**Background**

Machine builders protect their cables with corrugated conduit and lead it into control boxes and motor housings. Each entry needs a straight conduit fitting that fixes the conduit to the box and keeps water out. One machine may have dozens of them, often in rows, and wiring time now costs our customers more than the fitting does. It is a cheap mass product: we plan 500,000 a year in this size.

**Goals**

- With the fitting already on the box, a fitter connects a cut conduit within 5 seconds, by hand, with at most 60 N.
- The joint holds a pull of 100 N at room temperature and cannot be undone without a tool.
- A screwdriver with a 2 x 0.4 mm blade frees the conduit, working from the conduit's side. The fitting can then be used again.
- IP66 at the box and at the conduit.

**Constraints**

- Box: M20 x 1.5 male thread, for a tapped hole, or for a plain hole of 20.2 to 20.5 mm in a wall of up to 4 mm with a 5 mm lock nut. Tightened to 3 N m with an ordinary open spanner.
- Conduit: nominal width 10, 13.0 mm outside, 9.6 mm inside; pitch 2.7 mm, grooves 1.3 mm wide and 1.3 mm deep. It is cut square in a groove.
- The cable passage is nowhere narrower than the conduit's own bore.
- At most 38 mm long and 30 mm across; fittings may sit at 35 mm centres.
- At most 7 g.
- -40 to +105 °C, damp and oily surroundings; self-extinguishing to V-0.
- Lock nut and conduit are sold separately.

We are a maker of cable fittings with our own toolroom, turning, stamping, plastics moulding and automatic assembly. Rubber goods, springs, die castings and plating come from regular suppliers.

The designer's answer:

**Five seconds rules out the cap nut**

The usual answer is a cap nut that squeezes a rubber ring onto the conduit. It would fit in 30 mm, but four turns of a nut mean about eight regrips of the hand, and they use up the 5 seconds. The conduit has to go straight in and lock by itself.

It offers good grooves for that, so I want teeth that ride over the crests and drop into a groove. My first idea is sprung fingers moulded into the body. Opposite teeth that bite 0.7 mm stand 11.6 mm apart, while the core that forms the socket beyond them is over 12.7 mm thick. It cannot come out past square holding faces, nor through a cable throat of 10 mm. So the teeth go on two separate retainers, half a turn apart, snapped into the body from the side. That costs two small pieces per fitting, but they can be taken out to free the conduit and put back.

Metal is out for the body. It has about 4.3 cm³ of material, and in brass that is 4.3 x 8.5 = 37 g against a limit of 7 g. Flame-retardant PA6 suits the heat, the oil and the springing, and I use the same grade, PA6 V0, for all three pieces.

**How a tooth lets go one way and holds the other**

Each retainer is an L. One leg is a leaf, 3.0 mm wide and 0.9 mm thick, which lies sunk in a collar at the conduit's end. The other is a prong with a 0.35 mm barb, which snaps into a pocket and anchors the leaf. The collar is 19 mm across, too little to house the prong, so it gets two rounded corners, 21.3 mm over both. The prong is moulded 0.25 mm out of line, so that once seated it presses the leaf's foot onto the floor of its seat.

The tooth is 5 mm wide. The leaf swings from the prong's side, so the tooth's far side lifts most. I set its edge 0.4 mm off centre: it bites about 0.6 mm where it lifts least and 0.9 mm where it lifts most. Its entry ramp stands at 40° to the conduit's axis. Only 0.1 mm of land is left at the edge, so the tooth also enters narrower grooves. In one of 0.8 mm it still sinks up to 0.7 x tan 40° = 0.59 mm.

A soft leaf makes pushing in easy, but it cannot be what holds 100 N. If a groove's flank leans, the pull lifts the tooth. So the tooth has a tail with a 35° rake, which lies in a keyway behind the window. A pull moves the retainer back 0.1 mm and the tail runs under the keyway's edge. Each retainer takes 50 N, and without friction the edge pushes the tooth inward with 50 x tan 35° = 35 N. A flank leaning 15° pushes it outward with only 50 x tan 15° = 13 N. The foot on its seat takes the difference.

The tail must get out again when a crest comes in. It stands 0.27 mm into the keyway, so the tooth has 0.3 mm of room in front, and there it meets a sill raked at 15°. The neck is recessed ahead of the leaf so that the leaf can step forward. Ramp and sill open outward at 50 + 15 = 65°, so the tooth jams between them only if the friction angle passes 32.5°, a coefficient of 0.64.

The two holding faces engage 3.9 mm² each, so 100 N bears on them with 100 / 7.8 = 13 MPa. The ring behind the seats is 2.6 mm thick. I estimate 23 MPa in it, about half the yield of moist PA6, still to be tested.

**Freeing it in a crowded row**

Between neighbours nobody can get a screwdriver in from the side. I therefore cut two slots in the end face, open to the socket. Each is 3.5 mm wide and reaches 1.7 mm beyond the conduit's crests, and it leaves 2.3 mm under the prong's nose for the 2 mm blade. Tilting the blade makes the barb's sloping back let go, and the retainer rises and is picked out. Then the other one follows. A retainer needs about 10 mm of travel, which takes its back to 19.1 mm from the axis. At 35 mm centres the next collar starts at 35 - 10.7 = 24.3 mm.

**Two seals without rubber**

A rubber ring inside the socket needs a groove that a straight core cannot leave, and a ring on the stop would depend on a clean cut and a conduit that never slides back. I let the conduit's own first crest seal. The socket is 19.5 mm deep. From 12.7 mm at the stop it widens to 13.25 mm over 9 mm, and then runs on as a guide bore. With the conduit home, the first crest is up to 0.26 mm tight and the second about 0.1 mm. The windows and slots start more than 5 mm outside the cone, so water that enters there is still outside the seal.

The holding faces lie 15.7 mm from the stop. On a conduit cut in mid-groove the sixth full groove starts at 15.55 mm, so the conduit slides back only about 0.25 mm, float included. Even a slide of a whole pitch leaves the first crest 0.1 mm tight.

At the box, the flange is 26 mm across and dished by 0.3 mm, so its rim meets the wall first and works as a sprung lip. It bears at 25.4 mm and beyond, well outside a 20.5 mm hole. At 3 N m the thread pulls with about 3000 / (0.2 x 20) = 750 N. On the 85 mm² at the thread's root that is 9 MPa, plus some twist.

The barrel between flange and collar has flats for a 16 mm spanner over 9.7 mm of length. Under the flats 1.4 mm of wall is left where the socket is widest.

**Out of the mould**

At half a million a year both shapes are injection moulded. For the body, two side halves form flats, seats, windows and pockets, all open toward their half. The flats are turned 22° so that the parting line runs on the round between two of them. An unscrewing sleeve forms thread and lip without a seam. Two cores meet in the throat; the outer one forms the cone in one piece, and the keyways and slots with it. The long bores, pockets and slots have 0.5° of draft; the shallow front and rear walls of the seats have none.

The retainer, a million a year, has its whole outline drawn along the conduit's axis. A plain two-plate mould does it, parted at the holding face. Its band is only 3 mm high and goes without draft.

Dry PA6 is too brittle for these snaps, so the mouldings are conditioned in moist air. Then the body is oriented, one retainer is pressed in prong first until it clicks, and the second follows from the opposite side. Nothing is bought in but resin.

**What stands and what must be proved**

- Thread and wall: met. There are 11 mm under the flange, 10 mm of them behind the tip's chamfer, for 9 mm of wall and nut.
- 3 N m with an open spanner: not met yet. The thread has plenty in hand, but the lip takes the 750 N 2.7 mm outside the flange's root, which is 1.7 mm thick, and bends it to about 750 x 2.7 / (2π x 10 x 1.7² / 6) = 67 MPa, where moist PA6 yields at about 46. Before release the flange must grow from 2 to 3 mm, which brings the root down to 67 x (1.7 / 2.7)² = 27 MPa, and the stiffer lip must be tried for IP66. The spanner also presses on the thin barrel, which is to be tested.
- Size: met, 34 mm long, or at most 35 mm with the thicker flange, against 38 mm, and 26 mm across against 30 mm. 35 mm centres: met, with 35 - 26 = 9 mm between flanges.
- Mass: met, about 5 g, and at most half a gram more with the thicker flange, against 7 g.
- Cable passage: met, 10.0 mm at the throat against 9.6 mm.
- 5 seconds: to be timed. 60 N: to be tested; I estimate 22 N at ordinary friction.
- 100 N: to be tested. Not to be undone without a tool: to be tested. The leaf lies 0.4 mm below the collar, but its front edge is open to the neck's recess, where a fingernail might lift it. If one does, the neck must rise in front of that edge and leave only a slit.
- Release with a 2 mm blade, from the conduit's side, and reuse: to be tested. The blade has room, but the retainers must be picked out with as little as 35 - 21.3 = 13.7 mm between neighbouring collars, and they come out loose and can be dropped.
- IP66 at both ends: to be tested.
- V-0: not shown until a grade is named that is rated V-0 down to the 0.4 mm of the prong's nose. -40 to +105 °C: PA6 suits it, but the snaps are to be tested cold, and the hold and the seals hot. Damp and oil: PA6 withstands both, but water swells and softens it, so hold and seals are to be tested wet as well.
- Cheap: not costed. Three mouldings of one resin and no rubber or metal point the right way.

Some weak spots are still open. The cone does not squeeze a conduit under about 12.75 mm, where a rubber ring would. I have to ask for the conduit's least diameter, and the cone's small end must lie below it. The conduit's cut end is 13 - 2 x 1.3 = 10.4 mm outside, so it overlaps the 10 mm throat by only 0.2 mm all round and bears on its rounded edge. A hard push may force it in until the first crest stops it, and then it can slide back about 0.9 mm. Before release the throat must shrink toward 9.6 mm and its edge lose the rounding. On flanks that lean 20° or more the teeth may climb a little under full pull, so I need the conduit's flank angle too, and if it is that large the tail's rake must be reworked. A leaf on a crest strains by an estimated 2.1 to 2.4%, and 3.3% with the conduit off centre, so conditioning cannot be skipped.

design.py (build123d, millimetres) builds the pieces and their assembly, and ends with product, the parts list, where each made piece names the folder of its shop programs. Its other words: bodies: what moves as one, the first standing still; joints: a tree, each at 0 in the pose drawn; holds_by: the pair that keeps a setting, or hand, or load; flexible: thin and springy; order: each copy with the way it comes from, and how far; show: about six seconds of the product at work; stands: false if it is held, hung or bolted down; mounted: what a wall, door or bench holds; comes_out: pulls right out; limbs: a latch, tab or flap that bends as part of its piece; yearly: how many are made in a year; spec: the ratings, loads, sizes and flows of such a product; tools: tool points with their payload.

FILE: design.py
"""Straight push-in fitting, M20 x 1.5, for corrugated conduit NW10: a body and two snap-in retainers."""
from math import acos, cos, degrees, radians, tan

from build123d import *


# Both pieces have the conduit's axis as Z. The body's mould parts at Y = 0, and a retainer goes in along Y.
CONDUIT_D = 13  # crests of corrugated conduit NW10
LENGTH = 34
DRAFT = 0.5
PLAY, FLOAT = 0.2, 0.1  # of a retainer in its seat: across the axis, and each way along it

# Spigot and flange: cable gland thread M20 x 1.5 (EN 60423), for a hole of 20.2 to 20.5
THREAD_D, THREAD_PITCH, THREAD_L = 20, 1.5, 11  # drawn plain; the mould forms it
TIP_CHAMFER, THREAD_ROOT_R = 1, 0.2
FLANGE_D, FLANGE_T = 26, 2
LIP_W, LIP_H = 0.3, 0.3  # the flange's face is dished, so its rim is a sealing lip that springs against the wall
BARREL_Z = THREAD_L + FLANGE_T

# Barrel, with flats for a 16 mm spanner
BARREL_D, FLATS_AF, FLATS_END = 17.2, 16, 22.7
FLATS_TURN = 22  # from X, so that the parting line runs on the round between two flats
FLAT_HALF = degrees(acos(FLATS_AF / BARREL_D))

# Collar: round, with two opposite corners that house the retainers' prongs
COLLAR_D, COLLAR_Z = 19, 28.2
CORNER_R, CORNER_SPAN, CORNER_AT = 3.2, 65, FLATS_TURN + 17.5
FLOOR_D = 15.4  # floor of the neck's recesses and of the retainers' seats
SEAT_W, SEAT_START, SEAT_END = 3.2, 2.5, -3.4  # its start lies square to a flat, its end along Y

# Passage
SPIGOT_BORE, MOUTH_CHAMFER = 15, 0.5
STOP_Z, STOP_R = 14.5, 0.4  # rounded shoulder that stops the conduit with its sixth groove under the teeth
CABLE_BORE, FUNNEL_Z, THROAT_Z, FUNNEL_R = 10, 11, 13.5, 1  # leads the cables through it
SEAL_D = CONDUIT_D - 0.3  # small end of the sealing cone, in which the first crest wedges
GUIDE_D, GUIDE_Z = CONDUIT_D + 0.25, 23.5  # its large end, where the guide bore starts

# Retainer: a leaf spring that lies sunk in the collar, held at one end by a barbed prong. Heights count from COLLAR_Z.
LEAF_D, LEAF_T, LEAF_BACK = 18.2, 0.9, SEAT_W - FLOAT
TOOTH_W, TOOTH_END, TOOTH_Z = 5, 2, 2  # width, its side toward the prong, holding face
TOOTH_BITE, TOOTH_SHIFT = 0.7, 0.4  # off centre, so 0.6 deep in the groove where it lifts least and 0.9 where most
TOOTH_LAND, RAMP_H, RAMP_ANGLE = 0.1, 1.15, 40  # thin enough for the grooves of the fine profile
TAIL_RAKE, SILL_RAKE = 35, 15  # cones behind and before it: a pull on the conduit wedges it inward, a push lets it lift
EASE_R, EASE_FROM, EASE_ARC = BARREL_D / 2 + PLAY, 100, 30  # where the free end lies behind the neck
HEEL_X, HEEL_Y, TAPER_Y, NOSE_Y = 8.1, 6.4, 5.2, 0.5  # the prong's back, and stations along it
PRONG_Z, PRONG_ROOT, PRONG_TIP, ROOT_R = 0.9, 1, 0.6, 1.5  # its front, thicknesses, and the fillet under the leaf
PRELOAD = 0.25  # the prong is drawn relaxed, this deep in the catch that it presses on
BARB, BARB_LAND, BARB_ANGLE = 0.35, 0.1, 55  # its sloping back holds against the crests and yields to a screwdriver

# The body's keyways, windows, pockets and release slots
KEYWAY_W, SILL_GAP = 6.2, 0.3  # room for a tooth's tail, and in front of the tooth, so that the tail can get out
CATCH_X, CATCH_Y, POCKET_FLARE = 7, 1.7, 0.6  # the edge on which the barb catches; room above it for the prong to bend
SLOT_X, SLOT_Y = 8.2, -1.8  # room under the prong's nose for a 2 x 0.4 screwdriver's blade
POCKET_Z = PRONG_Z - PLAY

SLOPE, LEAN = tan(radians(DRAFT)), tan(radians(TAIL_RAKE))
TOOTH_AXIS = Axis((TOOTH_SHIFT, 0, 0), (0, 0, 1))
EDGE_R = CONDUIT_D / 2 - TOOTH_BITE
TAIL_R, TAIL_Z = EDGE_R + RAMP_H, TOOTH_Z + TOOTH_LAND + RAMP_H / tan(radians(RAMP_ANGLE))  # where the ramp ends
KEYWAY_R = TAIL_R + (TAIL_Z - LEAF_BACK) / LEAN  # the edge under which the tail wedges
FAR = 15  # reach of a cut that runs out of the piece
FROM_CORNER, FROM_BASE = (Align.MIN, Align.MIN), (Align.CENTER, Align.MIN)


def polar(r, angle):
    return Vector(r, 0).rotate(Axis.Z, angle)


def outline(d):
    """The collar's section, or one parallel to it, d across its round part."""
    half = CORNER_SPAN / 2
    reach = (COLLAR_D / 2 - CORNER_R) / cos(radians(half))
    with BuildSketch() as section:
        with BuildLine():
            for at in (CORNER_AT, CORNER_AT + 180):
                corner = CenterArc(polar(reach, at), CORNER_R - (COLLAR_D - d) / 2, at - half, CORNER_SPAN)
                back = CenterArc((0, 0), d / 2, at + half, 180 - CORNER_SPAN)
                Line(polar(d / 2, at - half), corner @ 0)
                Line(corner @ 1, back @ 0)
        make_face()
    return section.sketch


def seat(play=0):
    """The stretch of the collar that one retainer takes."""
    with BuildSketch() as sector:
        with Locations((SEAT_END + play, 0)):
            Rectangle(FAR, FAR, rotation=DRAFT, align=FROM_CORNER)
        with Locations(polar(SEAT_START + play, FLATS_TURN + 90)):
            Rectangle(2 * FAR, FAR, rotation=FLATS_TURN, align=FROM_BASE, mode=Mode.INTERSECT)
    return sector.sketch


def on_front(r, play=0):
    """The point at r on the cone in front of the tooth, which runs through the tooth's edge."""
    return r, TOOTH_Z - play - (r - EDGE_R) * tan(radians(SILL_RAKE))


def window():
    """The drafted opening for a tooth, with a conical sill"""
    with BuildPart() as opening:
        with BuildSketch(Plane.XZ), Locations((TOOTH_SHIFT, 0)):
            Polygon(on_front(EDGE_R, SILL_GAP), on_front(BARREL_D / 2, SILL_GAP), (BARREL_D / 2, SEAT_W), (EDGE_R, SEAT_W), align=None)
        revolve(axis=TOOTH_AXIS)
        with BuildSketch():
            left, right = Vector(SEAT_END, 0), Vector(TOOTH_END + PLAY + FLOAT, 0)
            Polygon(left, right, right + polar(FAR, 90 - DRAFT), left + polar(FAR, 90 + DRAFT), align=None)
        extrude(amount=SEAT_W, mode=Mode.INTERSECT)
    return opening.part


def pocket():
    """The drafted opening for a prong"""
    with BuildPart() as opening:
        with BuildSketch(Plane.XZ.offset(-TAPER_Y)) as mouth, Locations((CATCH_X - POCKET_FLARE, POCKET_Z)):
            Rectangle(HEEL_X - CATCH_X + POCKET_FLARE, SEAT_W - POCKET_Z, align=FROM_CORNER)
        extrude(amount=TAPER_Y - CATCH_Y, taper=DRAFT)
        extrude(mouth.sketch, amount=TAPER_Y - HEEL_Y)
        split(bisect_by=Plane((CATCH_X, CATCH_Y, 0), z_dir=(HEEL_Y - CATCH_Y, POCKET_FLARE, 0)))
    return opening.part


def passage():
    """The room inside the body, from the spigot's mouth to the socket's."""
    entry_r = GUIDE_D / 2 + (LENGTH - GUIDE_Z) * SLOPE
    with BuildPart() as room:
        with BuildSketch(Plane.XZ) as profile:
            Polygon((0, 0), (SPIGOT_BORE / 2 + MOUTH_CHAMFER, 0), (SPIGOT_BORE / 2, MOUTH_CHAMFER),
                    (SPIGOT_BORE / 2 - FUNNEL_Z * SLOPE, FUNNEL_Z), (CABLE_BORE / 2, THROAT_Z), (CABLE_BORE / 2, STOP_Z),
                    (SEAL_D / 2, STOP_Z), (GUIDE_D / 2, GUIDE_Z),
                    (entry_r, LENGTH - MOUTH_CHAMFER), (entry_r + MOUTH_CHAMFER, LENGTH), (0, LENGTH), align=None)
            fillet(profile.vertices().filter_by_position(Axis.Y, FUNNEL_Z, THROAT_Z), FUNNEL_R)
            fillet(profile.vertices().filter_by_position(Axis.Y, STOP_Z, STOP_Z), STOP_R)
        revolve(axis=Axis.Z)
        # Two keyways behind the windows, for the teeth's tails
        with BuildSketch(mode=Mode.PRIVATE) as keyway:
            with Locations((TOOTH_SHIFT, 0)):
                Circle(KEYWAY_R)
            with Locations((TOOTH_END - TOOTH_W / 2, CABLE_BORE / 2)):
                Rectangle(KEYWAY_W, FAR, align=FROM_BASE, mode=Mode.INTERSECT)
        with BuildSketch(Plane.XY.offset(COLLAR_Z + SEAT_W)), PolarLocations(0, 2):
            add(keyway.sketch)
        extrude(amount=LENGTH - COLLAR_Z - SEAT_W, taper=-DRAFT)
        # Two release slots in the end face: a blade goes in beside the conduit and levers the prong out by its nose
        with BuildSketch(Plane.XY.offset(COLLAR_Z + POCKET_Z)):
            with PolarLocations(0, 2), Locations((CABLE_BORE / 2, SLOT_Y)):
                Rectangle(SLOT_X - CABLE_BORE / 2, CATCH_Y - SLOT_Y, align=FROM_CORNER)
        extrude(amount=LENGTH - COLLAR_Z - POCKET_Z, taper=-DRAFT)
    return room.part


def make_body():
    with BuildPart() as body:
        # Spigot and dished flange
        with BuildSketch(Plane.XZ) as profile:
            root = (THREAD_D / 2, THREAD_L + LIP_H)
            Polygon((0, 0), (THREAD_D / 2 - TIP_CHAMFER, 0), (THREAD_D / 2, TIP_CHAMFER), root, (FLANGE_D / 2 - LIP_W, THREAD_L),
                    (FLANGE_D / 2, THREAD_L), (FLANGE_D / 2, BARREL_Z), (0, BARREL_Z), align=None)
            fillet(profile.vertices().sort_by_distance(root)[0], THREAD_ROOT_R)
        revolve(axis=Axis.Z)
        # Spanner flats
        with BuildSketch(Plane.XY.offset(BARREL_Z)):
            Circle(BARREL_D / 2)
            RegularPolygon(FLATS_AF / 2, 6, major_radius=False, rotation=FLATS_TURN + 30, mode=Mode.INTERSECT)
        extrude(amount=FLATS_END - BARREL_Z)
        # Neck, with a recess in front of each retainer, whose walls run on from the edges of the flats
        walls = (polar(BARREL_D / 2, 60 + FLAT_HALF).X, polar(BARREL_D / 2, FLAT_HALF).Y)
        with BuildSketch(Plane.XY.offset(FLATS_END)):
            add(outline(BARREL_D))
            with PolarLocations(0, 2, FLATS_TURN), Locations(walls):
                Rectangle(FAR, FAR, align=FROM_CORNER, mode=Mode.SUBTRACT)
            add(outline(FLOOR_D))
        extrude(amount=COLLAR_Z - FLATS_END)
        # Collar, with a seat, a window and a pocket for each retainer
        with BuildSketch(Plane.XY.offset(COLLAR_Z)):
            add(outline(COLLAR_D))
        extrude(amount=LENGTH - COLLAR_Z)
        with BuildSketch(Plane.XY.offset(COLLAR_Z)):
            with PolarLocations(0, 2):
                add(seat())
            add(outline(FLOOR_D), mode=Mode.SUBTRACT)
        extrude(amount=SEAT_W, mode=Mode.SUBTRACT)
        with Locations((0, 0, COLLAR_Z)), PolarLocations(0, 2):
            add([window(), pocket()], mode=Mode.SUBTRACT)
        add(passage(), mode=Mode.SUBTRACT)
    return body.part


def under_leaf(x):
    """The point at x on the leaf's inner face, where that runs straight."""
    normal = polar(1, CORNER_AT + CORNER_SPAN / 2)
    return x, (LEAF_D / 2 - LEAF_T - x * normal.X) / normal.Y


def make_retainer():
    with BuildPart() as retainer:
        # Tooth: a square holding face, a ramp and a conical tail
        with BuildSketch(Plane.XZ), Locations((TOOTH_SHIFT, 0)):
            Polygon((EDGE_R, TOOTH_Z), (TAIL_R, TOOTH_Z), on_front(TAIL_R), on_front(BARREL_D / 2), (BARREL_D / 2, LEAF_BACK),
                    (KEYWAY_R, LEAF_BACK), (TAIL_R, TAIL_Z), (EDGE_R, TOOTH_Z + TOOTH_LAND), align=None)
        revolve(axis=TOOTH_AXIS)
        with BuildSketch(), Locations((TOOTH_END - TOOTH_W, 0)):
            Rectangle(TOOTH_W, FAR, align=FROM_CORNER)
        extrude(amount=FAR, mode=Mode.INTERSECT)
        # Leaf, which runs on into the tapered prong with its barb
        knee, x = under_leaf(HEEL_X - PRONG_ROOT), CATCH_X - PRELOAD
        barb_y = CATCH_Y - BARB / tan(radians(BARB_ANGLE))
        with BuildSketch(Plane.XY.offset(PRONG_Z)) as spring:
            Polygon(under_leaf(TOOTH_END), knee, (x, CATCH_Y), (x - BARB, barb_y), (x - BARB, barb_y - BARB_LAND),
                    (x + FLOAT, NOSE_Y), (x + PRONG_TIP - FLOAT, NOSE_Y), (x + PRONG_TIP, CATCH_Y), (HEEL_X, TAPER_Y),
                    (HEEL_X, FAR), (TOOTH_END, FAR), align=None)
            fillet(spring.vertices().sort_by_distance(knee)[0], ROOT_R)
            add(outline(LEAF_D), mode=Mode.INTERSECT)
        extrude(amount=LEAF_BACK - PRONG_Z)
        # Band. In front of the tooth it reaches down to the seat as a foot, which sets the bite and takes the wedging force
        with BuildSketch(Plane.XY.offset(FLOAT)):
            add(outline(LEAF_D))
            add(seat(PLAY), mode=Mode.INTERSECT)
            Circle(FLOOR_D / 2, mode=Mode.SUBTRACT)
            add(split(outline(LEAF_D - 2 * LEAF_T), Plane.YZ.offset(TOOTH_END), mode=Mode.PRIVATE), mode=Mode.SUBTRACT)
        extrude(amount=LEAF_BACK - FLOAT)
        # The free end is eased, to pass the neck as it lifts
        with BuildSketch(Plane.XZ.rotated((0, 0, EASE_FROM))):
            Polygon((EASE_R, FLOAT), (TAIL_R, FLOAT), (TAIL_R, FLOAT + (EASE_R - TAIL_R) * LEAN), align=None)
        revolve(axis=Axis.Z, revolution_arc=EASE_ARC, mode=Mode.SUBTRACT)
    return retainer.part


LYING = Location((0, 0, FLANGE_D / 2), (-FLATS_TURN, 0, 0)) * Location((0, 0, 0), (0, 90, -90))
SEATS = [LYING * Location((0, 0, COLLAR_Z), turn) for turn in (0, 180)]

if __name__ == "__main__":
    body, retainer = make_body(), make_retainer()
    assembly = Compound(children=[
        LYING * body,  # Body-1
        *[place * retainer for place in SEATS],  # Retainer
    ])


def point(place, *xyz):
    return [round(v, 3) for v in (place * Pos(*xyz)).position]


def way(place, direction):
    return point(Location((0, 0, 0), place.orientation), *direction)


MATERIAL = "PA6 V0"
GREY = "#969b9b plastic"
THREAD = {"male": True, "d": THREAD_D, "pitch": THREAD_PITCH, "from": [0, 0, 0], "to": [0, 0, THREAD_L]}
PULL_OUT = 100  # newtons on the conduit
LEAF_ROOT, SWING = (6.5, 6, SEAT_W / 2), 9  # a leaf swings about this point, and so far on a crest
SWING_AXIS = Vector(0, 0, -1).rotate(Axis.X, -26)  # it rises at a slant, between the keyway's edge and the sill
TRAVEL = 10  # of a retainer, until it is out of the collar
# Each crest of the conduit lifts both teeth, which then drop into the next groove. To free it, one screwdriver levers out
# one retainer after the other; they click back in. Conduit and screwdriver are not drawn
CREST = [{"move": {"latch 1": lift, "latch 2": lift}, "seconds": seconds} for lift, seconds in ((SWING, 0.6), (0, 0.3))]
RELEASE = [{"move": {f"release {n}": out}, "seconds": seconds} for out, seconds in ((TRAVEL, 1), (0, 0.6)) for n in (1, 2)]

product = {
    "name": "Straight conduit fitting M20 x 1.5, NW10",
    "yearly": 500000,
    "pieces": {
        "Body": {"folder": "body", "material": MATERIAL, "finish": GREY, "threads": [THREAD]},
        "Retainer": {"folder": "retainer", "material": MATERIAL, "finish": GREY, "flexible": True},  # leaf and prong bend, the tooth is rigid
    },
    "bodies": {"body": ["Body-1"], **{f"retainer {n}": [f"Retainer-{n}"] for n in (1, 2)}},
    "joints": [{"name": f"release {n}", "type": "slide", "on": "body", "moves": f"retainer {n}", "at": point(place, *LEAF_ROOT),
                "axis": way(place, (0, 1, 0)), "range": [0, TRAVEL], "comes_out": True, "holds_by": [f"Retainer-{n}", "Body-1"]}
               for n, place in enumerate(SEATS, 1)],
    # Leaf and prong bend along their length, not at a hinge; at 0 the foot presses on its seat
    "limbs": [{"name": f"latch {n}", "of": f"Retainer-{n}", "box": [[SEAT_END, CATCH_Y + 1, -1], [LEAF_ROOT[0], FAR, FAR]],
               "at": point(place, *LEAF_ROOT), "axis": way(place, SWING_AXIS), "range": [0, SWING]}
              for n, place in enumerate(SEATS, 1)],
    "order": [{"put": ["Body-1"]},
              *[{"put": [f"Retainer-{n}"], "from": way(place, (0, 1, 0)), "travel": FAR} for n, place in enumerate(SEATS, 1)]],
    "show": 3 * CREST + RELEASE,
    "stands": False,
    "mounted": ["Body-1"],
    "spec": {
        "mates": [["Body-1", "gland M20"], ["Body-1", "corrugated conduit NW10", point(LYING, 0, 0, LENGTH), [1, 0, 0]]],
        "swap": {"pull": [1, 0, 0], "grip": "Body-1", "live": False, "tools": True},
        "size": [LENGTH, FLANGE_D, FLANGE_D],
        "ip": "IP66",  # screwed in, with the conduit pushed home
        "grams": 5,
        "loads": [{"on": f"Retainer-{n}", "newtons": PULL_OUT / 2, "way": [1, 0, 0],
                   "at": point(place, 0, (CONDUIT_D - TOOTH_BITE) / 2, TOOTH_Z)} for n, place in enumerate(SEATS, 1)],
    },
}
